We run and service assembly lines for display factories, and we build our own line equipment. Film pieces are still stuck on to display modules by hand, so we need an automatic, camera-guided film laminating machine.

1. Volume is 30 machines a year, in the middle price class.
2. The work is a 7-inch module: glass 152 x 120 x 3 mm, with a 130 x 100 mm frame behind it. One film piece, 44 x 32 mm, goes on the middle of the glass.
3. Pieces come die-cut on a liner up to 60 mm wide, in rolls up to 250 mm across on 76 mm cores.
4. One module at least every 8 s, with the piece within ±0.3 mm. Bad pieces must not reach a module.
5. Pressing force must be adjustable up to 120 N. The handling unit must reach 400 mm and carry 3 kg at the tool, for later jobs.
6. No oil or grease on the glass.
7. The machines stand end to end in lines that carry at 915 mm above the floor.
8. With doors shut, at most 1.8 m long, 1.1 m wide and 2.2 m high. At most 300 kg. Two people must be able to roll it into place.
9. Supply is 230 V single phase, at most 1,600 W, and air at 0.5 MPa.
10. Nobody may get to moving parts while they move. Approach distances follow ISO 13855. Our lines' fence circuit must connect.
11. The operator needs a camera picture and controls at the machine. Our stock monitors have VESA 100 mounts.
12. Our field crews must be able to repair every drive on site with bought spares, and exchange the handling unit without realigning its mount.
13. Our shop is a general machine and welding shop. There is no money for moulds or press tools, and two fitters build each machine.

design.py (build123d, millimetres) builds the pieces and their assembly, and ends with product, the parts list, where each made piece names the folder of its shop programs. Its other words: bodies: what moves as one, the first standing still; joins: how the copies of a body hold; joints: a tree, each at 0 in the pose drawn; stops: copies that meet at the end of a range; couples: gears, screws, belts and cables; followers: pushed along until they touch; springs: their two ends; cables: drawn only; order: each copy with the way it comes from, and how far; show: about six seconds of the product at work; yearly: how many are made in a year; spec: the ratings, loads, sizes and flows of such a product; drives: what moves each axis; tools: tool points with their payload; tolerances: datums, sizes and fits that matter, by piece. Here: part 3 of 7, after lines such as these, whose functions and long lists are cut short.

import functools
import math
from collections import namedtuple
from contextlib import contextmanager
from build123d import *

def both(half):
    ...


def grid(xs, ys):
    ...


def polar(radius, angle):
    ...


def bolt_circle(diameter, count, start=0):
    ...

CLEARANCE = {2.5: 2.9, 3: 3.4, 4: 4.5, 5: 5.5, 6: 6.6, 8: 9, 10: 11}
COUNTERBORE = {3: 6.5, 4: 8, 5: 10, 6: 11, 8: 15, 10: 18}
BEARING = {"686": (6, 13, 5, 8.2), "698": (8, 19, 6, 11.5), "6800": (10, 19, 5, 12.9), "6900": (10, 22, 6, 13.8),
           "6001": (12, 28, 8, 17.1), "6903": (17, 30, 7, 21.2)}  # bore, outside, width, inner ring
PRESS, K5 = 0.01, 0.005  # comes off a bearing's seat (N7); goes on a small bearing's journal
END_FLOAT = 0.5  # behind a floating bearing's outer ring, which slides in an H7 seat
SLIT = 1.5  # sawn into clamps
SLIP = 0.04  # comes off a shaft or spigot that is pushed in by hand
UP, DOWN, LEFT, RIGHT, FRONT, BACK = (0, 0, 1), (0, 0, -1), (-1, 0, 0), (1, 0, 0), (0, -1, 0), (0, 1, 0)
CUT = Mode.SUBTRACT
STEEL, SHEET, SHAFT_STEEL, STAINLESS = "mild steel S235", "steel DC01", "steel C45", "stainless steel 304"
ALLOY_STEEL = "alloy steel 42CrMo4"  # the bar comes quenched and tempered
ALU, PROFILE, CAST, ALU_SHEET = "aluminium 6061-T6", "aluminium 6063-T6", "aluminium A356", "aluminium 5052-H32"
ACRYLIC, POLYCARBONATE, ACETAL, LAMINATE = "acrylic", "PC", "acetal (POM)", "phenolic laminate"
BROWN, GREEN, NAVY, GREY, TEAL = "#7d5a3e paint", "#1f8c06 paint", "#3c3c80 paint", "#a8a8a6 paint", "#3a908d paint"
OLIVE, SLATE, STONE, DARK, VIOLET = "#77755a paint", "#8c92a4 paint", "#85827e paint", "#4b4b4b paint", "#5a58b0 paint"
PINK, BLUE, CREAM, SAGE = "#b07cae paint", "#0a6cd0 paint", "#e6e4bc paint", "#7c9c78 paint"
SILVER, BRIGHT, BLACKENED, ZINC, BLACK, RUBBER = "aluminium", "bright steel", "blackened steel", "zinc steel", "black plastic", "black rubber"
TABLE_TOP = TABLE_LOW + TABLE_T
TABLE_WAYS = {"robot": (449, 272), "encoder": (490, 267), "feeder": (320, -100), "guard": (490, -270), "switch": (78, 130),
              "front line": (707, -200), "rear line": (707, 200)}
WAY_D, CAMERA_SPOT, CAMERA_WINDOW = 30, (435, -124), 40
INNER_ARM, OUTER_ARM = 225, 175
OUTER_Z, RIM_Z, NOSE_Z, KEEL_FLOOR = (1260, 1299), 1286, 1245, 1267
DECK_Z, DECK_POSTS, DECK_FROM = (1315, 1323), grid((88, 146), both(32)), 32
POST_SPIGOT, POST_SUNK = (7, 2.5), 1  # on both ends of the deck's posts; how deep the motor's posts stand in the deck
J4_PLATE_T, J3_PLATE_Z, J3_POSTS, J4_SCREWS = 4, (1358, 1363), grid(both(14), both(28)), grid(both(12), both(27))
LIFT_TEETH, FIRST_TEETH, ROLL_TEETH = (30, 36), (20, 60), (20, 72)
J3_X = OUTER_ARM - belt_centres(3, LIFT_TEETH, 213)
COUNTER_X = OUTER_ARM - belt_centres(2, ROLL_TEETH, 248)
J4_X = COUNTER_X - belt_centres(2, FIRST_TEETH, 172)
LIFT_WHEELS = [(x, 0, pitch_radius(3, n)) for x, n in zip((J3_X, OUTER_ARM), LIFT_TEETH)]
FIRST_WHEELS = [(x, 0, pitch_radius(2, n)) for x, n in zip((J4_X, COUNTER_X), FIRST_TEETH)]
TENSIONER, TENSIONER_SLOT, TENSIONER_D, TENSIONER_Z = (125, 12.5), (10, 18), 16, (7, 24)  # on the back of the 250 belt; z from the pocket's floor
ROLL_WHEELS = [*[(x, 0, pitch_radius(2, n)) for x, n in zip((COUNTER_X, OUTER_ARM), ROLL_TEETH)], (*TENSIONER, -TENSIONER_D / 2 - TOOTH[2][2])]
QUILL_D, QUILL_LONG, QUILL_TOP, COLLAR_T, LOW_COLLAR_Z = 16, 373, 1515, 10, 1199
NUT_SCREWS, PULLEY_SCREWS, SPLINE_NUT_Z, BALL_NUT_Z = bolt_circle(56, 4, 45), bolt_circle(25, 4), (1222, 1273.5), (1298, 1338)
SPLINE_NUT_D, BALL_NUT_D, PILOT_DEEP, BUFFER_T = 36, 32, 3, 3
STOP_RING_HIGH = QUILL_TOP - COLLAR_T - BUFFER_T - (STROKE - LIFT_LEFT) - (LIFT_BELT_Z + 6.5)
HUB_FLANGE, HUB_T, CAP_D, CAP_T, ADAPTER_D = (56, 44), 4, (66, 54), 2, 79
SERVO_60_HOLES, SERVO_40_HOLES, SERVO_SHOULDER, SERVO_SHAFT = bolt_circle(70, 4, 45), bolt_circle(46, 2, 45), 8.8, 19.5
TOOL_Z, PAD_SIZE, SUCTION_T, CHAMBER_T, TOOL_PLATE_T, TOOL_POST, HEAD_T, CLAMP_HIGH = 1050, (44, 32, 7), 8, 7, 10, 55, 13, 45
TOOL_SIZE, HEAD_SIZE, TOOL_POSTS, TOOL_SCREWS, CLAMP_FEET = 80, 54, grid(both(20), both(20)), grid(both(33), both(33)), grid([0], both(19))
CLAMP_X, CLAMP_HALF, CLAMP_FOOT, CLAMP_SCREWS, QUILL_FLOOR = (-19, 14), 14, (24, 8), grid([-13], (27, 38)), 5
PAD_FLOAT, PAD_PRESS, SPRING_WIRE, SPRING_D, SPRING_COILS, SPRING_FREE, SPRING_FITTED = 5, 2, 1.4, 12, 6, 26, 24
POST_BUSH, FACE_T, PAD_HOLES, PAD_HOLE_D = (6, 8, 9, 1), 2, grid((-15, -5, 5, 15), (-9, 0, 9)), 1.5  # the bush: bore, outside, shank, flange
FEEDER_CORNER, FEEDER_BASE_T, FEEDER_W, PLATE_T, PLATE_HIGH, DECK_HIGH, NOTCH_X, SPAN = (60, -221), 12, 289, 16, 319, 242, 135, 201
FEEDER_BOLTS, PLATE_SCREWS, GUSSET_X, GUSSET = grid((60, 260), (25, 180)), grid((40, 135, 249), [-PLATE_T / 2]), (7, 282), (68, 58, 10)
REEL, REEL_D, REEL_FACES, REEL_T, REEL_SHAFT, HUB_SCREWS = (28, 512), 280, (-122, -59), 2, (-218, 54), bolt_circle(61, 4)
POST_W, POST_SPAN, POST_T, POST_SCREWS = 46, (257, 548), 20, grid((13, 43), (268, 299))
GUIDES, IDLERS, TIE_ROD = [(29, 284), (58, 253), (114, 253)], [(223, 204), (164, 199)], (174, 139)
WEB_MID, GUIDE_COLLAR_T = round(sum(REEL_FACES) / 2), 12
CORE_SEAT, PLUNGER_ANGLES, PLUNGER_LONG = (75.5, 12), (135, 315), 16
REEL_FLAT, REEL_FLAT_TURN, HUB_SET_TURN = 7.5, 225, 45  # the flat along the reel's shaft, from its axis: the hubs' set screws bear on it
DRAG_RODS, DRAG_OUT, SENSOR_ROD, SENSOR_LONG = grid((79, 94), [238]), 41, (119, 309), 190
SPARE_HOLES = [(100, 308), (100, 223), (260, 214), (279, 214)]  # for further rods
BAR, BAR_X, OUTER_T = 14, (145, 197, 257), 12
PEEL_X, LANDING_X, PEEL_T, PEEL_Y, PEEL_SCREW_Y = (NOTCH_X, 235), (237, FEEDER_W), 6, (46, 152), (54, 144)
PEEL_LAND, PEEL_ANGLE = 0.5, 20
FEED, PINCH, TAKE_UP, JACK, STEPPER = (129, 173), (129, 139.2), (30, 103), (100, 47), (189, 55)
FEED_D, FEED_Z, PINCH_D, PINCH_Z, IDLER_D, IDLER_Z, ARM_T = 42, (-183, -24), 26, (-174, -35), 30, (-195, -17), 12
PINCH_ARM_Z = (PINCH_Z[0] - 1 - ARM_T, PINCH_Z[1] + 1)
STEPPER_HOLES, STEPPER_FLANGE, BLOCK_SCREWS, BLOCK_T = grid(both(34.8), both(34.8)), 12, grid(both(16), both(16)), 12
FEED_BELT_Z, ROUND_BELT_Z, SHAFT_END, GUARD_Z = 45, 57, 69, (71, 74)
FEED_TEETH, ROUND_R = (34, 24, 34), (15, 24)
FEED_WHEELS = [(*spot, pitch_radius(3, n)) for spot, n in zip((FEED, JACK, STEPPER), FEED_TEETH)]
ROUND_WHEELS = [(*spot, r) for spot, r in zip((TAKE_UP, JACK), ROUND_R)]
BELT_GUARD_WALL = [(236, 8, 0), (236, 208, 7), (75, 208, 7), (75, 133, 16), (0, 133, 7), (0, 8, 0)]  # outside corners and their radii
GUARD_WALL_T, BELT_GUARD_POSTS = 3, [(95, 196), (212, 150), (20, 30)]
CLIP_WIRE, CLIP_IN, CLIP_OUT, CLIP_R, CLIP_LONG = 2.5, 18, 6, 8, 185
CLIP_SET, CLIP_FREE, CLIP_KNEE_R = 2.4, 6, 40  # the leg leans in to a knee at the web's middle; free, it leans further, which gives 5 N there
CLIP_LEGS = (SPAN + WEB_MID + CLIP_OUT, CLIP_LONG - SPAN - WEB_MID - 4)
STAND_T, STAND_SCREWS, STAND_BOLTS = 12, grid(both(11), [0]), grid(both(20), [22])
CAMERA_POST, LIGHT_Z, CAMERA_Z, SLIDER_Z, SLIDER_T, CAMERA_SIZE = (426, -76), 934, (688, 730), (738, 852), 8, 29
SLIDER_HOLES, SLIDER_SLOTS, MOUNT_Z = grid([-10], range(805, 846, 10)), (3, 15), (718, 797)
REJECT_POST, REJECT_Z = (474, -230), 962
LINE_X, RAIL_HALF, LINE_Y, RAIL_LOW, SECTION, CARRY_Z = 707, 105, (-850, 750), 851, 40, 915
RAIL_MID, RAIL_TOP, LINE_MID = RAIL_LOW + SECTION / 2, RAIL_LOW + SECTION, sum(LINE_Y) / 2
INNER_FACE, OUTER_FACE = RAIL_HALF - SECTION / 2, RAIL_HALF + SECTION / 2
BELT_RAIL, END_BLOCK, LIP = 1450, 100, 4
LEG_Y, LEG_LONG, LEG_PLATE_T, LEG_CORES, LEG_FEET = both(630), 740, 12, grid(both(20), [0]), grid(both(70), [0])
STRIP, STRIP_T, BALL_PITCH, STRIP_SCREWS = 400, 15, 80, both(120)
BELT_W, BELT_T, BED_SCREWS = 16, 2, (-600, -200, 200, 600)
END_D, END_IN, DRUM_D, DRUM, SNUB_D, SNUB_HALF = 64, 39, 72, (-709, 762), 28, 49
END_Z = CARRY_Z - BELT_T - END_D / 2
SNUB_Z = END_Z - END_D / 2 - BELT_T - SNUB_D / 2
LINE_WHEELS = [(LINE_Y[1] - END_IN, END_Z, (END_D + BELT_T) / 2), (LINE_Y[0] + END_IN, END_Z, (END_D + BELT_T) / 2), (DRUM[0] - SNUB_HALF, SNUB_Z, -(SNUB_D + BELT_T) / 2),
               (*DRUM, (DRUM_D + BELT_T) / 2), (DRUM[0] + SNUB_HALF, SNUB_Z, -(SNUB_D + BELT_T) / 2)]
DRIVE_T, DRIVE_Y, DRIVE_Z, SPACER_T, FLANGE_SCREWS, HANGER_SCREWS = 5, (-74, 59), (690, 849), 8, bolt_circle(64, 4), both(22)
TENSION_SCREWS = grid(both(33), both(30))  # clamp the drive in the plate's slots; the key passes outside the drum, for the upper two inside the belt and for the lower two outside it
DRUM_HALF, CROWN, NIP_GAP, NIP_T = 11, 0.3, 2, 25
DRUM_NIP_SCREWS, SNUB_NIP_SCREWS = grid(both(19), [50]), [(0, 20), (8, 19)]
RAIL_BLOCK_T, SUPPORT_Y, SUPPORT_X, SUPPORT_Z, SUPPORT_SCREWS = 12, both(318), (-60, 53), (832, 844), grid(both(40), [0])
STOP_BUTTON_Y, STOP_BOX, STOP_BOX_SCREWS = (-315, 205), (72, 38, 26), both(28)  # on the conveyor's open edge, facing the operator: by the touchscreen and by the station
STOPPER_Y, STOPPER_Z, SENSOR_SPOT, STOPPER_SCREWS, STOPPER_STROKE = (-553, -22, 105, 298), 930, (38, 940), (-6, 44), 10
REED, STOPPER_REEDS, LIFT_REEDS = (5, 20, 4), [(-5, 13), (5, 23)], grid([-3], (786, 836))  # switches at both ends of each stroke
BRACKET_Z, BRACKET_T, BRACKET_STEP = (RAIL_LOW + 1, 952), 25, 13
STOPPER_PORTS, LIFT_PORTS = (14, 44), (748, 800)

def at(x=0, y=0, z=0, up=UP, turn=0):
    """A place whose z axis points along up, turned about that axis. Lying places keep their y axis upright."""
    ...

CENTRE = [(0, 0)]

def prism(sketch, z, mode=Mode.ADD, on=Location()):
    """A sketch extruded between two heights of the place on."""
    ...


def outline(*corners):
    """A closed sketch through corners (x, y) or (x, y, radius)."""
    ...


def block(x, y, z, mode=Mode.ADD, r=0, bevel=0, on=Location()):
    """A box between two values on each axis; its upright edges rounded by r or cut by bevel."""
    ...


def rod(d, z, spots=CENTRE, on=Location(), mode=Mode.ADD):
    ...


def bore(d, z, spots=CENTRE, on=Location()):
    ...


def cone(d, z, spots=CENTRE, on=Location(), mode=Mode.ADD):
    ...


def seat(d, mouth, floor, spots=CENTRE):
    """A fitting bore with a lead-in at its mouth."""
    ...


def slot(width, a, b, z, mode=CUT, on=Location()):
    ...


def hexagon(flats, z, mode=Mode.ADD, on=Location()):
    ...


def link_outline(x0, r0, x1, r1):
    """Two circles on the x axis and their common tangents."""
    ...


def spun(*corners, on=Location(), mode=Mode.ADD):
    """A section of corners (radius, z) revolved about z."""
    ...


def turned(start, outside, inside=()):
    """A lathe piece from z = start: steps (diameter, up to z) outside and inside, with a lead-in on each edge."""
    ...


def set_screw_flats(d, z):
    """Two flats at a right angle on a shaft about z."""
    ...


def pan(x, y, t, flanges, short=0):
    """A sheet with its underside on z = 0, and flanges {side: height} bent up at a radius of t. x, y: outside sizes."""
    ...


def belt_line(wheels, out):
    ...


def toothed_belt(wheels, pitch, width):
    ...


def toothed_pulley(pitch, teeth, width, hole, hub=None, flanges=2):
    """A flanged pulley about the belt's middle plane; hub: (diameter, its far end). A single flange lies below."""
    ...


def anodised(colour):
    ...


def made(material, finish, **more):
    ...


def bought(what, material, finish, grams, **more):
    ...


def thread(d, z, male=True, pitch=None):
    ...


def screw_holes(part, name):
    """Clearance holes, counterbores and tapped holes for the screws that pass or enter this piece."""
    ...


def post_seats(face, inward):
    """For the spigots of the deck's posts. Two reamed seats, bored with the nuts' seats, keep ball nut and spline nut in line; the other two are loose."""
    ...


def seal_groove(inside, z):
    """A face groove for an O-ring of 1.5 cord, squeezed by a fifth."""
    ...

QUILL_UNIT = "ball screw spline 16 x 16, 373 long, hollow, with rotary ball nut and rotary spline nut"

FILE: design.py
@bought(QUILL_UNIT, "bearing steel", BRIGHT, 180)
def make_ball_nut():
    with BuildPart() as part:
        turned(BALL_NUT_Z[0] - DECK_Z[1], [(BALL_NUT_D - SLIP / 2, BALL_NUT_Z[1] - DECK_Z[1])], [(QUILL_D + 0.06, BALL_NUT_Z[1] - DECK_Z[1])])
        spun((15, -11), (18, -11), (18, 2), (15, 2))
        screw_holes(part, "Ball nut")
    return part.part


@bought("slit clamping collar 16 x 30 x 10 for M4", "steel", TEAL, 34)
def make_stop_collar():
    with BuildPart() as part:
        turned(0, [(30, COLLAR_T)], [(QUILL_D, COLLAR_T)])
        block((-QUILL_D, 0), both(SLIT / 2), (0, COLLAR_T), CUT)
        screw_holes(part, "Stop collar")
    return part.part


@made("rubber NBR", RUBBER)
def make_stop_buffer():
    with BuildPart() as part:
        rod(30, (0, BUFFER_T))
        bore(QUILL_D + 1, (0, BUFFER_T))
    return part.part


@made(ALU, SILVER)
def make_stop_ring():
    # clamps the lift pulley and takes the upper stop collar
    with BuildPart() as part:
        turned(0, [(34, STOP_RING_HIGH)], [(17, STOP_RING_HIGH)])
        screw_holes(part, "Stop ring")
    return part.part


@bought("timing pulley 3M, 30 teeth, 10 mm belt, bore 8", "aluminium", SILVER, 26)
def make_lift_motor_pulley():
    with BuildPart() as part:
        toothed_pulley(3, LIFT_TEETH[0], 10, 8, (18, 13.5))
        screw_holes(part, "Lift motor pulley")
    return part.part


def nut_pulley(pitch, teeth, width, nut, flanges=2):
    """A pulley whose recess centres it on a rotary nut."""
    face = -width / 2 - 1.5
    toothed_pulley(pitch, teeth, width, QUILL_D + 1, (nut + 5, face - PILOT_DEEP), flanges)
    seat(nut, face - PILOT_DEEP, face)


@bought("timing pulley 3M, 36 teeth, 10 mm belt, bore 17, recess 32 H7, four holes on 25", "aluminium", SILVER, 25)
def make_lift_pulley():
    with BuildPart() as part:
        nut_pulley(3, LIFT_TEETH[1], 10, BALL_NUT_D)
        screw_holes(part, "Lift pulley")
    return part.part


@bought("timing belt round-tooth 3 mm, 10 wide, endless, 213 long", "rubber", RUBBER, 5, flexible=True)
def make_lift_belt():
    with BuildPart() as part:
        toothed_belt(LIFT_WHEELS, 3, 10)
    return part.part


@bought("timing pulley GT2, 20 teeth, 10 mm belt, bore 8", "aluminium", SILVER, 6)
def make_roll_motor_pulley():
    with BuildPart() as part:
        toothed_pulley(2, FIRST_TEETH[0], 10, 8, (16, 13.5))
        screw_holes(part, "Roll motor pulley")
    return part.part


@bought("timing pulley GT2, 60 teeth, 10 mm belt, bore 8", "aluminium", SILVER, 40)
def make_counter_pulley():
    with BuildPart() as part:
        toothed_pulley(2, FIRST_TEETH[1], 10, 8, (16, -15.5))
        screw_holes(part, "Counter pulley")
    return part.part


@bought("timing pulley GT2, 20 teeth, 15 mm belt, bore 8", "aluminium", SILVER, 7)
def make_counter_pinion():
    with BuildPart() as part:
        toothed_pulley(2, ROLL_TEETH[0], 15, 8, (16, -14.5))
        screw_holes(part, "Counter pinion")
    return part.part


@bought("timing pulley GT2, 72 teeth, 15 mm belt, one flange, bore 17, recess 36 H7, four holes on 25", "aluminium", SILVER, 67)
def make_roll_pulley():
    # the belt slides on from above, and the pinion's two flanges guide it
    with BuildPart() as part:
        nut_pulley(2, ROLL_TEETH[1], 15, SPLINE_NUT_D, flanges=1)
        screw_holes(part, "Roll pulley")
    return part.part


@bought("timing belt round-tooth 2 mm, 10 wide, endless, 172 long", "rubber", RUBBER, 3, flexible=True)
def make_first_roll_belt():
    with BuildPart() as part:
        toothed_belt(FIRST_WHEELS, 2, 10)
    return part.part


@bought("timing belt round-tooth 2 mm, 15 wide, endless, 250 long", "rubber", RUBBER, 5, flexible=True)
def make_second_roll_belt():
    with BuildPart() as part:
        toothed_belt(ROLL_WHEELS, 2, 15)
    return part.part


@made(SHAFT_STEEL, BLACKENED)
def make_tensioner_post():
    # slides in a slot of the arm, and is set from below
    with BuildPart() as part:
        turned(0, [(12, TENSIONER_Z[0] - 1), (8, TENSIONER_Z[0]), (6 + K5, TENSIONER_Z[1])])
        screw_holes(part, "Tensioner post")
    return part.part


@made(STAINLESS, BRIGHT)
def make_tensioner_roller():
    with BuildPart() as part:
        low, high = TENSIONER_Z
        turned(low, [(TENSIONER_D, high)], [(13 - PRESS, low + 5), (11, high - 5), (13 - PRESS, high)])
    return part.part


@made(SHAFT_STEEL, BLACKENED)
def make_countershaft():
    with BuildPart() as part:
        long = DECK_Z[0] - KEEL_FLOOR
        turned(-5, [(6 + K5, 0), (8 - SLIP / 2, long), (6 + K5, long + 5)])
        set_screw_flats(8, (0, long))
    return part.part


@made(ALU, SILVER)
def make_motor_deck():
    with BuildPart() as part:
        thick = DECK_Z[1] - DECK_Z[0]
        prism(link_outline(0, 40.5, OUTER_ARM, 36), (0, thick))
        block((-50, DECK_FROM), both(50), (0, thick), CUT)
        seat(48, thick, 0, [(OUTER_ARM, 0)])
        seat(13, 0, 5 + END_FLOAT, [(COUNTER_X, 0)])  # the countershaft's upper bearing floats
        bore(10, (0, thick), [(COUNTER_X, 0)])
        bore(24, (0, thick), [(J4_X, 0)])
        for x, y in SERVO_40_HOLES:
            slot(8.5, (J4_X + x, y), (J4_X + x + 2, y), (0, thick))  # under the tips of the motor's screws
        post_seats(0, 1)
        bore(9.5, (thick - POST_SUNK, thick), [(J3_X + x, y) for x, y in J3_POSTS])
        screw_holes(part, "Motor deck")
    return part.part


@made(ALU, SILVER)
def make_deck_post():
    with BuildPart() as part:
        (d, spigot), long = POST_SPIGOT, DECK_Z[0] - OUTER_Z[1]
        turned(-spigot, [(d - PRESS, 0), (11, long), (d - PRESS, long + spigot)])
        bore(CLEARANCE[4], (-spigot, long + spigot))
    return part.part


@made(ALU, SILVER)
def make_motor_post():
    with BuildPart() as part:
        long = J3_PLATE_Z[0] - DECK_Z[1]
        turned(-POST_SUNK, [(9, long)])
        bore(CLEARANCE[4], (-POST_SUNK, long))
    return part.part


def tension_plate(thick, screws):
    block(both(22), both(34), (0, thick), r=4)
    bore(30, (0, thick))
    for x, y in screws:
        slot(CLEARANCE[4], (x - 2, y), (x + 2, y), (0, thick))


@made(ALU, SILVER)
def make_lift_motor_plate():
    with BuildPart() as part:
        tension_plate(J3_PLATE_Z[1] - J3_PLATE_Z[0], J3_POSTS)
        screw_holes(part, "Lift motor plate")
    return part.part


@made(STAINLESS, BRIGHT)
def make_roll_motor_plate():
    with BuildPart() as part:
        tension_plate(J4_PLATE_T, J4_SCREWS)
        screw_holes(part, "Roll motor plate")
    return part.part

# ======================================================================== Suction tool


@made(ALU, anodised(SLATE))
def make_tool_clamp():
    # squeezes the 16 mm quill
    with BuildPart() as part:
        side = [(CLAMP_X[1], CLAMP_FOOT[0], 2), (-8, CLAMP_FOOT[0], 2), (-8, CLAMP_HALF, 6.5), (CLAMP_X[0], CLAMP_HALF, 2)]
        prism(outline(*side, *[(x, -y, r) for x, y, r in side[::-1]]), (0, CLAMP_FOOT[1]))
        block(CLAMP_X, both(CLAMP_HALF), (0, CLAMP_HIGH), r=2)
        seat(QUILL_D, CLAMP_HIGH, 0)
        block((CLAMP_X[0], 0), both(SLIT / 2), (0, CLAMP_HIGH), CUT)
        screw_holes(part, "Tool clamp")
    return part.part


@made(ALU, anodised(SLATE))
def make_tool_head():
    with BuildPart() as part:
        block(both(HEAD_SIZE / 2), both(HEAD_SIZE / 2), (0, HEAD_T), r=2)
        seat(QUILL_D, HEAD_T, QUILL_FLOOR)
        seat(POST_BUSH[1], 0, POST_BUSH[2] + 1, TOOL_POSTS)
        bore(POST_BUSH[0] + 0.5, (0, HEAD_T), TOOL_POSTS)
        bore(9, (0, HEAD_T))
        screw_holes(part, "Tool head")
    return part.part


@made(STAINLESS, BRIGHT)
def make_tool_post():
    # carries a spring, and slides in the head until its step meets the bush
    flange = TOOL_POST - POST_BUSH[3]
    with BuildPart() as part:
        turned(0, [(13, flange - SPRING_FITTED), (8.8, flange - PAD_FLOAT), (POST_BUSH[0] - SLIP, TOOL_POST + HEAD_T)])
        screw_holes(part, "Tool post")
    return part.part


@bought("flanged plain bush 6 x 8 x 10, flange 12 x 1, self-lubricating", "sintered bronze", "bronze", 2)
def make_post_bush():
    hole, d, shank, flange = POST_BUSH
    with BuildPart() as part:
        rod(12, (-flange, 0))
        rod(d + 2 * PRESS, (0, shank))
        bore(hole, (-flange, shank))
    return part.part


@made("spring steel", BRIGHT)
def make_pad_spring():
    with BuildPart() as part:
        rod(SPRING_D, (0, SPRING_FITTED))
        bore(SPRING_D - 2 * SPRING_WIRE, (0, SPRING_FITTED))
    return part.part


@made(ALU, "#b4b0cc anodised aluminium")
def make_tool_plate():
    with BuildPart() as part:
        block(both(TOOL_SIZE / 2 - 2), both(TOOL_SIZE / 2 - 2), (0, TOOL_PLATE_T), r=2)
        bore(16, (0, TOOL_PLATE_T))
        screw_holes(part, "Tool plate")
    return part.part


@made(ALU, "#b4ac50 anodised aluminium")
def make_chamber_plate():
    with BuildPart() as part:
        block(both(TOOL_SIZE / 2), both(TOOL_SIZE / 2), (0, CHAMBER_T), r=2)
        screw_holes(part, "Chamber plate")
    return part.part


@made(ALU, "#b4ac50 anodised aluminium")
def make_suction_plate():
    # chamber and holes
    with BuildPart() as part:
        block(both(TOOL_SIZE / 2), both(TOOL_SIZE / 2), (0, SUCTION_T), r=2)
        block(both(PAD_SIZE[0] / 2), both(PAD_SIZE[1] / 2), (FACE_T - PAD_SIZE[2], 0), r=3)
        block(both(PAD_SIZE[0] / 2 - 3), both(PAD_SIZE[1] / 2 - 3), (-3, SUCTION_T), CUT, r=4)
        bore(PAD_HOLE_D, (-PAD_SIZE[2], 0), PAD_HOLES)
        seal_groove(53, SUCTION_T)
        screw_holes(part, "Suction plate")
    return part.part


@made("foam", "#b4ac50 rubber")
def make_suction_face():
    # closed-cell sponge: it evens out the pressure, and keeps metal off the glass
    with BuildPart() as part:
        block(both(PAD_SIZE[0] / 2), both(PAD_SIZE[1] / 2), (0, FACE_T), r=3)
        bore(PAD_HOLE_D + 0.5, (0, FACE_T), PAD_HOLES)
    return part.part


@bought("push-in fitting M5 for 6 mm tube", "brass", BRIGHT, 6, threads=[thread(5, (0, -4))])
def make_vacuum_fitting():
    with BuildPart() as part:
        rod(5, (-4, 0))
        hexagon(11, (0, 12))
        rod(11, (12, 18))
        bore(2.5, (-4, 18))
        bore(6, (5, 18))
    return part.part


# ======================================================================== Feeder


@made(ALU, anodised(SLATE))
def make_feeder_base():
    # y runs to the rear from the main plate's web side
    with BuildPart() as part:
        block((0, FEEDER_W), (-PLATE_T, SPAN), (-FEEDER_BASE_T, 0), r=3)
        bore(WAY_D + 8, (-FEEDER_BASE_T, 0), [(TABLE_WAYS["feeder"][0] - FEEDER_CORNER[0], TABLE_WAYS["feeder"][1] - FEEDER_CORNER[1])])
        screw_holes(part, "Feeder base")
    return part.part


@made(ALU, anodised(SLATE))
def make_feeder_plate():
    with BuildPart() as part:
        prism(outline((0, 0), (FEEDER_W, 0), (FEEDER_W, DECK_HIGH), (NOTCH_X, DECK_HIGH, 3.5), (NOTCH_X, PLATE_HIGH, 3), (0, PLATE_HIGH, 3)), (0, PLATE_T))
        for wide, z, spots in ((73.2, (0, 2.5), CENTRE), (CLEARANCE[6], (0, PLATE_T), STEPPER_HOLES), (COUNTERBORE[6], (9, PLATE_T), STEPPER_HOLES)):
            for x, y in spots:  # NEMA 34 pilot and screws; the motor slides to tension the belt
                slot(wide, (x - 2, y), (x + 2, y), z, on=at(*STEPPER))
        for spot, through, size in ((FEED, 24, "6001"), (TAKE_UP, 18, "6900"), (JACK, 16, "698")):
            bore(through, (0, PLATE_T), [spot])
            seat(BEARING[size][1] - PRESS, 0, BEARING[size][2], [spot])
        seat(22 - PRESS, PLATE_T, PLATE_T - 6, [TAKE_UP])
        bore(20, (0, PLATE_T), [STEPPER])
        bore(8.1, (0, PLATE_T), DRAG_RODS)
        bore(CLEARANCE[5], (0, PLATE_T), SPARE_HOLES)
        screw_holes(part, "Feeder plate")
    return part.part


@made(ALU, anodised(SLATE))
def make_feeder_gusset():
    with BuildPart() as part:
        prism(outline((0, 0), (GUSSET[0], 0), (GUSSET[0], 6), (12, GUSSET[1]), (0, GUSSET[1])), both(GUSSET[2] / 2))
        screw_holes(part, "Feeder gusset")
    return part.part


@made(ALU, "#0c7818 anodised aluminium")
def make_outer_plate():
    with BuildPart() as part:
        left, web, low = FEED[0] - 19, FEED[0] + 19, DECK_HIGH - BAR
        prism(outline((left, 125, 2), (185, 125, 2), (185, 154, 2), (web, 154, 3.5), (web, low, 3.5), (282, low, 2), (282, DECK_HIGH, 2), (left, DECK_HIGH, 6)), (-OUTER_T, 0))
        bore(24, (-OUTER_T, 0), [FEED])
        seat(28 - PRESS, 0, -8, [FEED])
        screw_holes(part, "Outer plate")
    return part.part


@made(ALU, anodised(DARK))
def make_cross_bar():
    with BuildPart() as part:
        block(both(BAR / 2), both(BAR / 2), (-SPAN, 0))
        screw_holes(part, "Cross bar")
    return part.part


@made(STAINLESS, "#6a9496 stainless steel")
def make_peel_blade():
    # the liner turns back round its edge
    with BuildPart() as part:
        prism(outline((PEEL_X[0], 0), (PEEL_X[1] - (PEEL_T - PEEL_LAND) / math.tan(math.radians(PEEL_ANGLE)), 0), (PEEL_X[1], PEEL_T - PEEL_LAND), (PEEL_X[1], PEEL_T), (PEEL_X[0], PEEL_T)), (-PEEL_Y[1], -PEEL_Y[0]), on=at(up=FRONT))
        screw_holes(part, "Peel blade")
    return part.part


@made(ALU, "#6a9496 paint")
def make_landing_platform():
    # ribbed and coated, so that the peeled piece doesn't stick
    with BuildPart() as part:
        block(LANDING_X, PEEL_Y, (0, PEEL_T))
        with Locations((sum(LANDING_X) / 2, sum(PEEL_Y) / 2, PEEL_T)), GridLocations(1, 6, 1, 13):
            Box(60, 4, 2, mode=CUT)
        screw_holes(part, "Landing platform")
    return part.part


@made(ALU, "#5c605c anodised aluminium")
def make_reel_post():
    with BuildPart() as part:
        block((REEL[0] - POST_W / 2, REEL[0] + POST_W / 2), POST_SPAN, (0, POST_T), bevel=4)
        bore(26, (0, POST_T), [REEL])
        seat(30 - PRESS, 0, 7, [REEL])
        seat(30 - PRESS, POST_T, POST_T - 8, [REEL])
        bore(3, (-6, 0), grid(both(11.5), [7]), at(REEL[0] - POST_W / 2, REEL[1], up=LEFT))
        screw_holes(part, "Reel post")
    return part.part


@made(STAINLESS, "#9cc4c8 stainless steel")
def make_reel_shaft():
    with BuildPart() as part:
        turned(REEL_SHAFT[0], [(17 + K5, REEL_SHAFT[1])])
        block((REEL_FLAT, 17), both(17), (REEL_SHAFT[0], PLATE_T - 3), CUT)
    return part.part


@made(ACETAL, "#5c605c plastic")
def make_reel_brake():
    # a slit block that its screw draws on to the shaft
    with BuildPart() as part:
        block(both(18), (-29, 26), (0, 16), r=3)
        bore(17.1, (0, 16))
        block(both(SLIT / 2), (0, 26), (0, 16), CUT)
        screw_holes(part, "Reel brake")
    return part.part


@made(ALU, anodised(VIOLET))
def make_reel_hub():
    # for a 76 mm core
    with BuildPart() as part:
        turned(-CORE_SEAT[1], [(CORE_SEAT[0], 0), (48, 18)], [(17.1, 18)])
        screw_holes(part, "Reel hub")
    return part.part


@bought("ball plunger M8 x 16, stroke 1.5, 36 to 60 N", "steel", BLACKENED, 4, threads=[thread(8, (0, -PLUNGER_LONG))])
def make_core_plunger():
    # presses into the roll's card core, so that the brake holds the roll
    with BuildPart() as part:
        rod(8, (-PLUNGER_LONG, 0))
        with Locations((0, 0, -0.75)):
            Sphere(2.25)
        for x in both(3.5):
            block((x - 1, x + 1), both(0.5), (-1, 0), CUT)  # driver slot
    return part.part


@made(ALU_SHEET, "#9092a4 anodised aluminium")
def make_reel_flange():
    with BuildPart() as part:
        rod(REEL_D, (0, REEL_T))
        bore(48.4, (0, REEL_T))
        bore(50, (0, REEL_T), bolt_circle(160, 4))
        screw_holes(part, "Reel flange")
    return part.part


@made(ALLOY_STEEL, "nickel")
def make_guide_rod():
    with BuildPart() as part:
        turned(-SPAN, [(10 - SLIP / 2, 0)])
        screw_holes(part, "Guide rod")
    return part.part


@made(ALU, SILVER)
def make_rod_cap():
    # keeps an idler's bearings on their rod
    with BuildPart() as part:
        turned(-SPAN - CAP_T, [(12.5, IDLER_Z[0] - 0.1)])
        bore(10.1, (-SPAN, IDLER_Z[0]))
        screw_holes(part, "Rod cap")
    return part.part


@made(ALU, SILVER)
def make_rod_bush():
    with BuildPart() as part:
        turned(IDLER_Z[1], [(12.5, -12), (18, 0)], [(10.1, 0)])
    return part.part


@made(ALU, "#1c1c1c anodised aluminium")
def make_guide_collar():
    with BuildPart() as part:
        turned(0, [(32, GUIDE_COLLAR_T)], [(10.1, GUIDE_COLLAR_T)])
        screw_holes(part, "Guide collar")
    return part.part


@made(ALLOY_STEEL, "nickel")
def make_drag_rod():
    with BuildPart() as part:
        turned(-SPAN, [(8, DRAG_OUT)])
    return part.part


def roller_tube(d, z):
    turned(z[0], [(d, z[1])], [(19 - PRESS, z[0] + 5), (16, z[1] - 5), (19 - PRESS, z[1])])


@made(ALU, SILVER)
def make_idler_roller():
    with BuildPart() as part:
        roller_tube(IDLER_D, IDLER_Z)
    return part.part


@made(STAINLESS, BRIGHT)
def make_pinch_roller():
    with BuildPart() as part:
        roller_tube(PINCH_D, PINCH_Z)
    return part.part


@made(STAINLESS, BRIGHT)
def make_pinch_axle():
    with BuildPart() as part:
        turned(PINCH_ARM_Z[0], [(10 + K5, PINCH_Z[0] + 5), (12, PINCH_Z[1] - 5), (10 + K5, PINCH_ARM_Z[1] + ARM_T)])
    return part.part


@bought("bearing shim 10 x 12.5 x 1", "steel", BRIGHT, 0.4)
def make_pinch_shim():
    with BuildPart() as part:
        rod(12.5, (0, 1))
        bore(10.1, (0, 1))
    return part.part


@made(ALU, "#1c1c1c anodised aluminium")
def make_pinch_arm():
    # the axle lies in its slot, on the tip of a thumb screw
    with BuildPart() as part:
        block((PINCH[0] - 16, TIE_ROD[0] + 11), (PINCH[1] - 16, PINCH[1] + 11), (0, ARM_T), r=3)
        slot(10.1, (PINCH[0], PINCH[1] - 2), (PINCH[0], PINCH[1] + 20), (0, ARM_T))
        bore(10.1, (0, ARM_T), [TIE_ROD])
        screw_holes(part, "Pinch arm")
    return part.part


@bought("knurled thumb screw M5 x 45, head 24", "steel", BLACKENED, 32, threads=[thread(5, (0, 45))])
def make_thumb_screw():
    with BuildPart() as part:
        rod(5, (0, 45))
        rod(11, (45, 50))
        prism(outline(*[polar(12 - k % 2, 15 * k) for k in range(24)]), (50, 59))
    return part.part


@made(STAINLESS, BRIGHT)
def make_feed_shaft():
    with BuildPart() as part:
        turned(-SPAN - 10, [(12.01, -SPAN), (16, 0), (12.01, 10), (12 - SLIP / 2, FEED_BELT_Z + 14)])
    return part.part


@bought("polyurethane roller sleeve 42 x 16 x 159, 60 Shore A", "TPU", "#585858 rubber", 220)
def make_feed_sleeve():
    with BuildPart() as part:
        turned(FEED_Z[0], [(FEED_D, FEED_Z[1])], [(16.1, FEED_Z[1])])
    return part.part


@made(ALLOY_STEEL, "nickel")
def make_take_up_shaft():
    # runs faster than the feed; the round belt slips
    with BuildPart() as part:
        turned(-SPAN, [(20, -2), (13, 0), (10.01, PLATE_T + 2), (10 - SLIP / 2, SHAFT_END)])
        bore(CLIP_WIRE + 0.1, (-SPAN, CLIP_IN + 2 - SPAN))
    return part.part


@made("stainless spring steel 301", BRIGHT, flexible=True)
def make_liner_clip():
    # presses the end of the waste liner on the take-up shaft; pulled out, it frees the roll
    with BuildPart() as part:
        with BuildLine(Plane.YZ) as path:
            Line((0, CLIP_IN), (0, -CLIP_OUT))
            bow = CenterArc((-CLIP_R, -CLIP_OUT), CLIP_R, 0, -180 - CLIP_SET)
            leg = PolarLine(bow @ 1, CLIP_LEGS[0], direction=bow % 1)
            knee = TangentArc(leg @ 1, leg @ 1 + Vector(0, 0, 2 * polar(CLIP_KNEE_R, CLIP_SET)[1]), tangent=leg % 1)
            PolarLine(knee @ 1, CLIP_LEGS[1], direction=knee % 1)
        with BuildSketch(Plane.XY.offset(CLIP_IN)):
            Circle(CLIP_WIRE / 2)
        sweep(path=path.wire())
    return part.part


@made(STAINLESS, BRIGHT)
def make_jack_shaft():
    with BuildPart() as part:
        turned(-3, [(11, 0), (8 + K5, PLATE_T + BLOCK_T), (8 - SLIP / 2, SHAFT_END)])
    return part.part


@made(ALU, anodised(SLATE))
def make_bearing_block():
    with BuildPart() as part:
        block(both(22), both(22), (0, BLOCK_T), r=2)
        bore(16, (0, BLOCK_T))
        seat(19 - PRESS, BLOCK_T, BLOCK_T - 6)
        screw_holes(part, "Bearing block")
    return part.part


STEPPER_UNIT = "NEMA stepper motor 34, 86 x 118, 8.5 N m, 6 A, shaft 14 x 52"


@bought(STEPPER_UNIT, "steel", "#303030 paint", 3300)
def make_stepper_motor():
    with BuildPart() as part:
        block(both(43), both(43), (-STEPPER_FLANGE, 0), r=5)
        block(both(42), both(42), (-96, -STEPPER_FLANGE), bevel=14)
        block(both(43), both(43), (-118, -96), bevel=13)
        bore(16, (-118, -STEPPER_FLANGE), STEPPER_HOLES)  # room for nuts and their socket
        rod(73 - SLIP, (0, 2))
        bore(14.1, (-80, 2))
        screw_holes(part, "Stepper motor")
    return part.part


@bought(STEPPER_UNIT, "steel", BRIGHT, 160)
def make_stepper_shaft():
    with BuildPart() as part:
        rod(14, (-79.9, 52))
    return part.part


@bought("timing pulley 3M, 34 teeth, 10 mm belt, bore 14", "aluminium", "#2c3c3c paint", 32)
def make_stepper_pulley():
    with BuildPart() as part:
        toothed_pulley(3, FEED_TEETH[2], 10, 14, (24, -16))
        screw_holes(part, "Stepper pulley")
    return part.part


@bought("timing pulley 3M, 34 teeth, 10 mm belt, bore 12", "aluminium", "#2c3c3c paint", 32)
def make_feed_pulley():
    with BuildPart() as part:
        toothed_pulley(3, FEED_TEETH[0], 10, 12, (22, -16))
        screw_holes(part, "Feed pulley")
    return part.part


@bought("timing pulley 3M, 24 teeth, 10 mm belt, one flange, bore 8", "aluminium", "#2c3c3c paint", 18)
def make_jack_pulley():
    # the belt slides on from the front, and the other two pulleys guide it
    with BuildPart() as part:
        toothed_pulley(3, FEED_TEETH[1], 10, 8, (18, -16), flanges=1)
        screw_holes(part, "Jack pulley")
    return part.part


@bought("timing belt round-tooth 3 mm, 10 wide, endless, 444 long", "rubber", RUBBER, 10, flexible=True)
def make_feed_belt():
    with BuildPart() as part:
        toothed_belt(FEED_WHEELS, 3, 10)
    return part.part


def cord_pulley(r, hole):
    turned(-4, [(2 * r + 2, 4), (hole + 10, 12)], [(hole, 12)])
    spun((r - 1.5, -1.6), (r + 1, -1.6), (r + 1, 1.6), (r - 1.5, 1.6), mode=CUT)


@made(ALU, "#8c9468 anodised aluminium")
def make_driving_pulley():
    with BuildPart() as part:
        cord_pulley(ROUND_R[1], 8)
        screw_holes(part, "Driving pulley")
    return part.part


@made(ALU, "#98981c anodised aluminium")
def make_driven_pulley():
    with BuildPart() as part:
        cord_pulley(ROUND_R[0], 10)
        screw_holes(part, "Driven pulley")
    return part.part


@bought("round drive belt 3 mm, endless, 285 long", "rubber", "#a8d020 rubber", 3, flexible=True)
def make_round_belt():
    with BuildPart() as part:
        path = belt_line(ROUND_WHEELS, 0)
        with BuildSketch(Plane(path @ 0, z_dir=path % 0)):
            Circle(1.5)
        sweep(path=path)
    return part.part


@made(ACRYLIC, "clear")
def make_belt_guard_face():
    with BuildPart() as part:
        prism(outline(*BELT_GUARD_WALL), GUARD_Z)
        screw_holes(part, "Belt guard face")
    return part.part


@made(ACRYLIC, "clear")
def make_belt_guard_wall():
    with BuildPart() as part:
        (x2, y0, _), (x1, y2, _), (x0, y1, _) = BELT_GUARD_WALL[::2]
        t = GUARD_WALL_T
        prism(outline(*BELT_GUARD_WALL, (x0 + t, y0), (x0 + t, y1 - t, 7 - t), (x1 + t, y1 - t, 16 + t),
                      (x1 + t, y2 - t, 7 - t), (x2 - t, y2 - t, 7 - t), (x2 - t, y0)), (PLATE_T + 1, GUARD_Z[0]))
    return part.part


@made(ALU, SILVER)
def make_belt_guard_post():
    with BuildPart() as part:
        turned(PLATE_T, [(10, GUARD_Z[0])])
        screw_holes(part, "Belt guard post")
    return part.part


@made(ALLOY_STEEL, "#b88c64 zinc steel")
def make_sensor_rod():
    with BuildPart() as part:
        turned(-SENSOR_LONG, [(8, 0)])
        screw_holes(part, "Sensor rod")
    return part.part


@made(ALU, anodised(STONE))
def make_fibre_holder():
    with BuildPart() as part:
        prism(outline((-10, -10, 3), (32, -10, 3.5), (32, -22, 3), (52, -22, 3), (52, 22.5, 7), (30, 22.5), (14, 18), (-10, 10, 3)), (0, ARM_T))
        bore(6, (-10, 22), [(40, ARM_T / 2)], at(up=FRONT))
        bore(8.1, (0, ARM_T))
        screw_holes(part, "Fibre holder")
    return part.part


@bought("fibre-optic sensor head M4, diffuse", "brass", BRIGHT, 5, threads=[thread(4, (-50, 0))])
def make_fibre_sensor():
    with BuildPart() as part:
        rod(4, (-50, 0))
        hexagon(7, (0, 2.4))
        rod(2.2, (2.4, 12))
    return part.part


@made(ALU, "#b88c64 anodised aluminium")
def make_drag_arm():
    with BuildPart() as part:
        block((-10, 24), (-16, 12), (0, ARM_T), r=3)
        bore(8.1, (0, ARM_T))
        screw_holes(part, "Drag arm")
    return part.part


@made("stainless spring steel 301", BRIGHT)
def make_drag_leaf():
    # swung down on to the web, it keeps the liner tight
    with BuildPart() as part:
        block((-56, 64), both(ARM_T / 2), (0, 0.5), r=2)
        screw_holes(part, "Drag leaf")
    return part.part


@bought("fibre amplifier 24 V, two channels, 26 x 22 x 12", "PBT", "#8c9c9c plastic", 12)
def make_fibre_amplifier():
    with BuildPart() as part:
        block(both(13), both(OUTER_T / 2), (0, 22), r=1)
        screw_holes(part, "Fibre amplifier")
    return part.part


# ======================================================================== Camera and reject stands


@made(ALU, anodised(SLATE))
def make_stand_foot():
    with BuildPart() as part:
        block(both(30), (-STAND_T / 2, 34), (0, STAND_T), r=3)
        screw_holes(part, "Stand foot")
    return part.part


@made(ALU, anodised(SLATE))
def make_camera_post():
    # y is the height above the floor
    with BuildPart() as part:
        block(both(20), (TABLE_TOP + STAND_T, LIGHT_Z), both(STAND_T / 2))
        slot(5.5, (SLIDER_HOLES[0][0], 770), (SLIDER_HOLES[0][0], 904), both(STAND_T))
        slot(18, (sum(SLIDER_SLOTS) / 2, 770), (sum(SLIDER_SLOTS) / 2, 890), both(STAND_T))
        screw_holes(part, "Camera post")
    return part.part


@made(ALU, "#8ca4a0 anodised aluminium")
def make_camera_slider():
    with BuildPart() as part:
        block(both(20), SLIDER_Z, (0, SLIDER_T), r=1)
        for x in SLIDER_SLOTS:
            slot(3.4, (x, 770), (x, 841), (0, SLIDER_T))
        screw_holes(part, "Camera slider")
    return part.part


@made(ALU, anodised(SLATE))
def make_camera_mount():
    with BuildPart() as part:
        block(both(CAMERA_SIZE / 2), MOUNT_Z, (0, CAMERA_POST[1] - STAND_T / 2 - SLIDER_T - CAMERA_SPOT[1] - CAMERA_SIZE / 2), r=1)
        screw_holes(part, "Camera mount")
    return part.part


@bought("industrial CCD camera 29 x 29 x 42, 2592 x 1944, C-mount, 24 V 3 W", "aluminium", "#c8c8c8 paint", 90)
def make_camera():
    with BuildPart() as part:
        block(both(CAMERA_SIZE / 2), both(CAMERA_SIZE / 2), (CAMERA_Z[0] - CAMERA_Z[1], 0), r=2)
        turned(0, [(28.5, 10)], [(25.4, 10)])
        screw_holes(part, "Camera")
    return part.part


@bought("lens 8 mm f/1.4 for 2/3 inch, C-mount", "aluminium", "#181818 paint", 75, threads=[thread(25.4, (0, -4), pitch=0.794)])
def make_lens():
    with BuildPart() as part:
        turned(-4, [(25.4, 0), (27, 8), (28.5, 16), (27, 20), (28.5, 36)])
        cone((16, 24), (32, 36), mode=CUT)
    return part.part


@made(ALU, "#b8c8d0 anodised aluminium")
def make_light_plate():
    with BuildPart() as part:
        block(both(50), (-50, CAMERA_POST[1] + STAND_T / 2 - CAMERA_SPOT[1]), (0, SLIDER_T), bevel=18)
        bore(64, (0, SLIDER_T))
        screw_holes(part, "Light plate")
    return part.part


@bought("LED ring light 118 x 28, 24 V 9 W", "aluminium", "#404848 paint", 320)
def make_ring_light():
    with BuildPart() as part:
        spun((31, 0), (59, 0), (59, 28), (54, 28), (31, 12))
        screw_holes(part, "Ring light")
    return part.part


@made(ALU, anodised(SLATE))
def make_reject_post():
    with BuildPart() as part:
        block(both(26.5), (TABLE_TOP + STAND_T, REJECT_Z), both(STAND_T / 2))
        screw_holes(part, "Reject post")
    return part.part


@made(ALU, "#98a8b0 anodised aluminium")
def make_reject_plate():
    # pieces that the camera turns down are stuck here
    with BuildPart() as part:
        block(both(36), both(40), (0, SLIDER_T), r=3)
        screw_holes(part, "Reject plate")
    return part.part


# ======================================================================== Conveyor
def slotted_profile(cells, length):
    """Aluminium profile of the 40 series with 8 mm slots, cells x 40 wide."""
    half, cores = SECTION / 2, [SECTION * (k - (cells - 1) / 2) for k in range(cells)]
    block(both(cells * half), both(half), (0, length), r=2)
    side = [(4.1, half + 1), (4.1, half - LIP), (10, half - LIP), (10, 13), (4.8, 7.8)]
    groove = outline(*side, *[(-x, y) for x, y in side[::-1]])
    for x, turn in [(x, turn) for x in cores for turn in (0, 180)] + [(cores[0], 90), (cores[-1], 270)]:
        prism(groove, (0, length), CUT, at(x, turn=turn))
    bore(6.8, (0, length), grid(cores, [0]))
    for x, y in grid(both(cells * half - 5), both(half - 5)):
        block(both(3), both(3), (0, length), CUT, r=1, on=at(x, y))
    if cells > 1:
        prism(outline((-7.5, -17), (7.5, -17), (7.5, -11), (13, -5), (13, 5), (7.5, 11), (7.5, 17), (-7.5, 17), (-7.5, 11), (-13, 5), (-13, -5), (-7.5, -11)), (0, length), CUT)


@made(PROFILE, "#707070 anodised aluminium")
def make_ball_rail():
    with BuildPart() as part:
        slotted_profile(1, LINE_Y[1] - LINE_Y[0])
    return part.part


@made(PROFILE, "#707070 anodised aluminium")
def make_belt_rail():
    with BuildPart() as part:
        slotted_profile(1, BELT_RAIL)
    return part.part


@made(PROFILE, "#707070 anodised aluminium")
def make_conveyor_leg():
    with BuildPart() as part:
        slotted_profile(2, LEG_LONG)
        screw_holes(part, "Conveyor leg")
    return part.part


@bought("slot nut M6 for an 8 mm slot", "steel", ZINC, 10, threads=[thread(6, (-2, -10), False)])
def make_slot_nut():
    with BuildPart() as part:
        side = [(3.9, -2), (3.9, -LIP), (7.5, -LIP), (7.5, -7), (4.5, -10)]
        prism(outline(*side, *[(-x, z) for x, z in side[::-1]]), both(9), on=at(up=RIGHT))
        bore(6, (-10, 0))
    return part.part


@made(ALU, "#7878d0 anodised aluminium")
def make_leg_foot_plate():
    with BuildPart() as part:
        block(both(90), both(SECTION / 2), (-LEG_PLATE_T, 0), r=3)
        screw_holes(part, "Leg foot plate")
    return part.part


@made(ALU, anodised(GREY))
def make_leg_head_plate():
    with BuildPart() as part:
        block((-OUTER_FACE + 2, INNER_FACE), both(SECTION / 2), (-LEG_PLATE_T, 0), r=1)
        screw_holes(part, "Leg head plate")
    return part.part


@bought("levelling foot M16 x 85, rubber pad 60", "steel", "#202020 paint", 260, threads=[thread(16, (36, 121))])
def make_conveyor_foot():
    with BuildPart() as part:
        spun((0, 0), (30, 0), (30, 9), (17, 17), (15, 22), (8, 22), (8, 121), (0, 121))
        hexagon(22, (26, 36))
    return part.part


@made(ALU, anodised(GREY))
def make_leg_block():
    with BuildPart() as part:
        block((-RAIL_BLOCK_T, 0), both(SECTION / 2), (0, SECTION))
        screw_holes(part, "Leg block")
    return part.part


@made(ALU, anodised(SLATE))
def make_support_block():
    with BuildPart() as part:
        block((-RAIL_BLOCK_T, 0), both(SECTION / 2), (0, RAIL_TOP - SUPPORT_Z[1]))
        screw_holes(part, "Support block")
    return part.part


@made(ALU, anodised(SLATE))
def make_support_foot():
    with BuildPart() as part:
        block(SUPPORT_X, (-6, 44), (0, STAND_T), r=2)
        screw_holes(part, "Support foot")
    return part.part


@made(ALU, anodised(SLATE))
def make_support_upright():
    with BuildPart() as part:
        block(SUPPORT_X, (TABLE_TOP + STAND_T, SUPPORT_Z[0]), both(STAND_T / 2))
        bore(5, both(STAND_T), [(SUPPORT_X[0] + 13, TABLE_TOP + 40)])  # for a cable tie
        screw_holes(part, "Support upright")
    return part.part


@made(ALU, anodised(SLATE))
def make_support_beam():
    with BuildPart() as part:
        block((-OUTER_FACE - RAIL_BLOCK_T - 2, INNER_FACE), both(SECTION / 2), (0, SUPPORT_Z[1] - SUPPORT_Z[0]), r=1)
        screw_holes(part, "Support beam")
    return part.part


STOP_UNIT = "emergency stop station 72 x 38, mushroom 36, two break contacts 24 V"


@bought(STOP_UNIT, "PA6", "#e0c010 plastic", 50)
def make_stop_box():
    with BuildPart() as part:
        block(both(STOP_BOX[0] / 2), both(STOP_BOX[1] / 2), (0, STOP_BOX[2]), r=6)
        screw_holes(part, "Stop box")
    return part.part


@bought(STOP_UNIT, "PA6", "#c40808 plastic", 15)
def make_stop_button():
    with BuildPart() as part:
        spun((0, 0), (14, 0), (14, 8), (11, 10), (11, 16), (18, 16), (18, 26, 6), (0, 28), on=at(z=STOP_BOX[2]))
    return part.part


@bought("ring nut M22 x 1", "PA6", BLACK, 3, threads=[thread(22, (0, 6), False, 1)])
def make_button_nut():
    with BuildPart() as part:
        prism(outline(*bolt_circle(30, 8)), (0, 6))
        bore(22, (0, 6))
    return part.part


@made(ALU, anodised(VIOLET))
def make_ball_strip():
    with BuildPart() as part:
        block(both(SECTION / 2), both(STRIP / 2 - 0.2), (0, STRIP_T))
        seat(18 - 6 * PRESS, STRIP_T, STRIP_T - 10, grid([0], [BALL_PITCH * k for k in range(-2, 3)]))
        screw_holes(part, "Ball strip")
    return part.part


@bought("ball transfer unit, 12 mm ball, press-in body 18", "steel", BLACKENED, 26)
def make_ball_unit():
    with BuildPart() as part:
        high = CARRY_Z - RAIL_TOP - STRIP_T
        spun((0, -9.5), (9, -9.5), (9, 0), (12, 0), (12, 3), (7, 6), (0, 6))
        with Locations((0, 0, high - 6)):
            Sphere(6)
    return part.part


@made(LAMINATE, "#b05808 plastic")
def make_belt_bed():
    with BuildPart() as part:
        block(both(SECTION / 2), both((LINE_Y[1] - LINE_Y[0]) / 2 - END_BLOCK - 0.5), (0, CARRY_Z - BELT_T - RAIL_TOP))
        screw_holes(part, "Belt bed")
    return part.part


@made(ALU, anodised(DARK))
def make_end_block():
    # y from the conveyor's end; its tongue lies on the rail
    with BuildPart() as part:
        top, butt = CARRY_Z - BELT_T - RAIL_LOW, (LINE_Y[1] - LINE_Y[0] - BELT_RAIL) / 2
        block(both(SECTION / 2), (0, END_BLOCK), (0, top))
        block(both(SECTION / 2), (butt, END_BLOCK), (0, SECTION), CUT)
        block(both(14), (2, butt + 1), (0, top), CUT, r=8.5)
        bore(17, both(SECTION), [(END_IN, END_Z - RAIL_LOW)], at(up=RIGHT))
        screw_holes(part, "End block")
    return part.part


def crown(d, half):
    """Both sides of a pulley's rim fall away, so that the flat belt keeps to its middle."""
    for side in both(1):
        spun((d / 2, 4 * side), (d / 2 - CROWN, half * side), (d / 2 + 1, half * side), mode=CUT)


@made(ALU, SILVER)
def make_end_pulley():
    with BuildPart() as part:
        turned(-12, [(END_D, 12)], [(30 - PRESS, -5), (26, 5), (30 - PRESS, 12)])
        crown(END_D, 12)
    return part.part


@made(STAINLESS, BRIGHT)
def make_bearing_sleeve():
    # between an end pulley's inner rings
    with BuildPart() as part:
        turned(-5, [(21, 5)], [(17.1, 5)])
    return part.part


@made(STAINLESS, BRIGHT)
def make_bearing_spacer():
    # between an inner ring and the end block's cheek
    with BuildPart() as part:
        rod(21, (12, 14))
        bore(17.2, (12, 14))
    return part.part


@made(SHAFT_STEEL, BLACKENED, threads=[thread(17, (-47, -32), pitch=1)])
def make_end_axle():
    with BuildPart() as part:
        turned(-47, [(17, -32), (15, -29), (17 - SLIP / 2, SECTION / 2), (22, SECTION / 2 + 2)])
    return part.part


@made(ALU, SILVER)
def make_axle_spacer():
    with BuildPart() as part:
        turned(0, [(32, 12)], [(17.5, 12)])
    return part.part


@bought("bearing lock nut KM3, M17 x 1", "steel", BLACKENED, 13, threads=[thread(17, (0, 5), False, 1)])
def make_bearing_nut():
    with BuildPart() as part:
        turned(0, [(28, 5)], [(17, 5)])
        with PolarLocations(14, 4):
            Box(4, 4, 12, mode=CUT)
    return part.part


@bought("flat conveyor belt, polyurethane, 16 x 2, 3460 long, spliced in place", "TPU", "#242424 rubber", 180, flexible=True)
def make_conveyor_belt():
    # its polyester fabric is left out
    with BuildPart() as part:
        prism(Face(belt_line(LINE_WHEELS, BELT_T / 2), [belt_line(LINE_WHEELS, -BELT_T / 2)]), both(BELT_W / 2))
    return part.part

@made(STEEL, PINK)
def make_drive_plate():
    # about the drum's axis, seen from the left; the slots tension the belt
    with BuildPart() as part:
        pan((-DRIVE_Y[1], -DRIVE_Y[0]), (DRIVE_Z[0] - DRUM[1], DRIVE_Z[1] - DRUM[1]), DRIVE_T, {FRONT: 24})
        slot(20, (0, -20), (0, 44), (0, DRIVE_T))
        for x, _ in TENSION_SCREWS[::2]:
            slot(6, (x, -44), (x, 68), (0, DRIVE_T))
        screw_holes(part, "Drive plate")
    return part.part


@made(ALU, anodised(PINK))
def make_drive_hanger():
    with BuildPart() as part:
        block(both(40), (SNUB_Z + 2, RAIL_TOP), (0, RAIL_BLOCK_T), r=2)
        screw_holes(part, "Drive hanger")
    return part.part


@made(ALU, "#10c818 anodised aluminium")
def make_drive_spacer():
    with BuildPart() as part:
        block(both(40), both(40), (0, SPACER_T), r=3)
        bore(20, (0, SPACER_T))
        screw_holes(part, "Drive spacer")
    return part.part


GEAR_MOTOR = "worm gear motor 230 V 120 W, 90 mm frame, 25 to 1, 54 rpm, 12 N m, with output flange"


@bought(GEAR_MOTOR, "aluminium", "#868aa0 paint", 4300)
def make_gear_motor():
    # about its output axis; z to the left
    with BuildPart() as part:
        upright = at(28, 0, 0, FRONT)
        block((-39, 56), both(40), both(30), r=2)
        rod(56, (30, 32))
        rod(7, (30, 31.5), bolt_circle(66, 4))
        cone((52, 70), (40, 60), on=upright)
        block(both(45), both(45), (60, 79), r=6, on=upright)
        rib = [(45, 24), (42, 24), (42, 28), (45, 28), (45, 31), (39, 31), (39, 35), (43, 35), (43, 38), (38, 38)]
        corner = rib + [(y, x) for x, y in rib[-2::-1]]
        prism(outline(*[tuple(Vector(*p).rotate(Axis.Z, a))[:2] for a in range(0, 360, 90) for p in corner]), (79, 179), on=upright)
        block(both(50), both(50), (179, 237), r=10, on=upright)  # fan cowl
        block(both(46), both(46), (237, 244), r=10, on=upright)
        block((50, 60), both(22.5), (188, 210), r=3, on=upright)  # terminal box
        block((59, 60), both(18), (192, 206), CUT, on=upright)
        bore(14.1, both(33))
    return part.part


@bought(GEAR_MOTOR, "aluminium", CREAM, 330)
def make_gear_flange():
    with BuildPart() as part:
        turned(SPACER_T - INNER_FACE, [(80, -69), (46, -40), (80, -30)], [(14.1, -30)])
        screw_holes(part, "Gear flange")
    return part.part


@bought(GEAR_MOTOR, "steel", "#c08c58 paint", 180)
def make_gear_shaft():
    with BuildPart() as part:
        rod(14 - SLIP / 2, (-RAIL_HALF - DRUM_HALF, 32))
        block((0, 9), both(2.5), (-RAIL_HALF - 10, 10 - RAIL_HALF))  # key
    return part.part


@made(ALU, anodised(BLUE))
def make_drive_drum():
    with BuildPart() as part:
        turned(-DRUM_HALF, [(DRUM_D, DRUM_HALF)], [(14, DRUM_HALF)])
        crown(DRUM_D, DRUM_HALF)
        block((0, 9.3), both(2.5), both(DRUM_HALF), CUT)
        screw_holes(part, "Drive drum")
    return part.part


@made(ALU, anodised(DARK))
def make_drum_nip_guard():
    # fills the belt's loop above the drum, and follows it by its slots
    with BuildPart() as part:
        block(both(DRUM_D / 2 - 6), (26, 73), (0, NIP_T), r=2)
        for x, _ in TENSION_SCREWS[::2]:
            block((x - 5.5, x + 5.5), (20, 80), (0, 3.5), CUT)  # passes over the heads of the tension screws
        bore(DRUM_D + 2 * NIP_GAP, (0, NIP_T))
        for x, y in DRUM_NIP_SCREWS:
            slot(6.4, (x, y), (x, y + 16), (0, NIP_T))
    return part.part


@made(ALU, anodised(DARK))
def make_snub_nip_guard():
    # fills the wedge where the belt runs on to a snub roller
    with BuildPart() as part:
        block((-5, SNUB_D / 2 - NIP_GAP), (12, 24), (0, NIP_T), r=1)
        bore(SNUB_D + 2 * NIP_GAP, (0, NIP_T))
        screw_holes(part, "Snub nip guard")
    return part.part


@made(STAINLESS, BRIGHT)
def make_snub_roller():
    with BuildPart() as part:
        turned(-12, [(SNUB_D, 12)], [(19 - PRESS, -7), (16, 7), (19 - PRESS, 12)])
    return part.part


@made(SHAFT_STEEL, BLACKENED)
def make_snub_axle():
    with BuildPart() as part:
        turned(INNER_FACE + DRIVE_T - RAIL_HALF, [(16, -13), (12.5, -12), (10.01, 13)])
        screw_holes(part, "Snub axle")
    return part.part


@made(ALU, anodised(GREY))
def make_stopper_bracket():
    # x along the rail from the cylinder, y the height above the floor
    with BuildPart() as part:
        block((-20, 55), BRACKET_Z, (0, BRACKET_T), r=3)
        block((-21, 56), (RAIL_TOP, BRACKET_Z[1]), (0, BRACKET_STEP), CUT)
        bore(12, (0, 25), [(0, STOPPER_Z)])
        screw_holes(part, "Stopper bracket")
    return part.part


@made(ALU, anodised(GREY))
def make_button_bracket():
    with BuildPart() as part:
        block(both(STOP_BOX[0] / 2 + 1), BRACKET_Z, (0, BRACKET_T), r=3)
        block(both(STOP_BOX[0]), (RAIL_TOP, BRACKET_Z[1]), (0, BRACKET_STEP), CUT)
        screw_holes(part, "Button bracket")
    return part.part


def t_bar(y, play, mode=Mode.ADD, on=Location()):
    """The section of a cylinder's switch groove, under the face z = 0."""
    wide, _, deep = REED
    block(both(wide / 2 - play), y, (play - deep, -1), mode, on=on)
    block(both(wide / 2 - 0.7 - play), y, (-1, 0), mode, on=on)


@bought("magnetic cylinder switch 24 V, for a 5 mm T-groove", "PA6", BLACK, 2)
def make_cylinder_switch():
    with BuildPart() as part:
        t_bar(both(REED[1] / 2), 0.1)
        screw_holes(part, "Cylinder switch")
    return part.part


@bought("compact air cylinder 20 x 10 with magnetic piston and stopper rod", "aluminium", "#909898 paint", 130)
def make_stopper_cylinder():
    with BuildPart() as part:
        block(both(18), both(18), (0, 54), bevel=2)
        bore(10.1, (0, 10))
        bore(20, (10, 26))
        for x, _ in STOPPER_REEDS:
            t_bar((0, 54), 0, CUT, at(x, 18, up=BACK))
        bore(5, (-2, 0), grid([0], STOPPER_PORTS), at(-18, up=LEFT))  # plugged side ports
        screw_holes(part, "Stopper cylinder")
    return part.part


@bought("compact air cylinder 20 x 10 with magnetic piston and stopper rod", "steel", BRIGHT, 36)
def make_stopper_rod():
    with BuildPart() as part:
        rod(10, (-24.5, 20))
        rod(19.9, (20, 26))
    return part.part


@bought("push-in elbow M5, 4 mm tube, swivelling, 10 bar", "PBT", BLACK, 5, threads=[thread(5, (0, -4))])
def make_port_elbow():
    with BuildPart() as part:
        rod(5, (-4, 0))
        hexagon(8, (0, 4))
        spun((0, 4), (5.25, 4), (5.25, 17.25, 4), (0, 17.25))
        rod(10, (0, 18.5), [(0, 12)], at(up=RIGHT))
        bore(2.5, (-4, 12))
        bore(4.2, (-2, 18.5), [(0, 12)], at(up=RIGHT))
    return part.part


@bought("inductive switch M12 x 1, 4 mm, 24 V PNP", "brass", BRIGHT, 28, threads=[thread(12, (-22, 25), pitch=1)])
def make_pallet_sensor():
    # set 1.5 from the pallet's dog
    with BuildPart() as part:
        rod(12, (-24.5, 28))
        hexagon(17, (0, 4))
        rod(5, (28, 36))
    return part.part
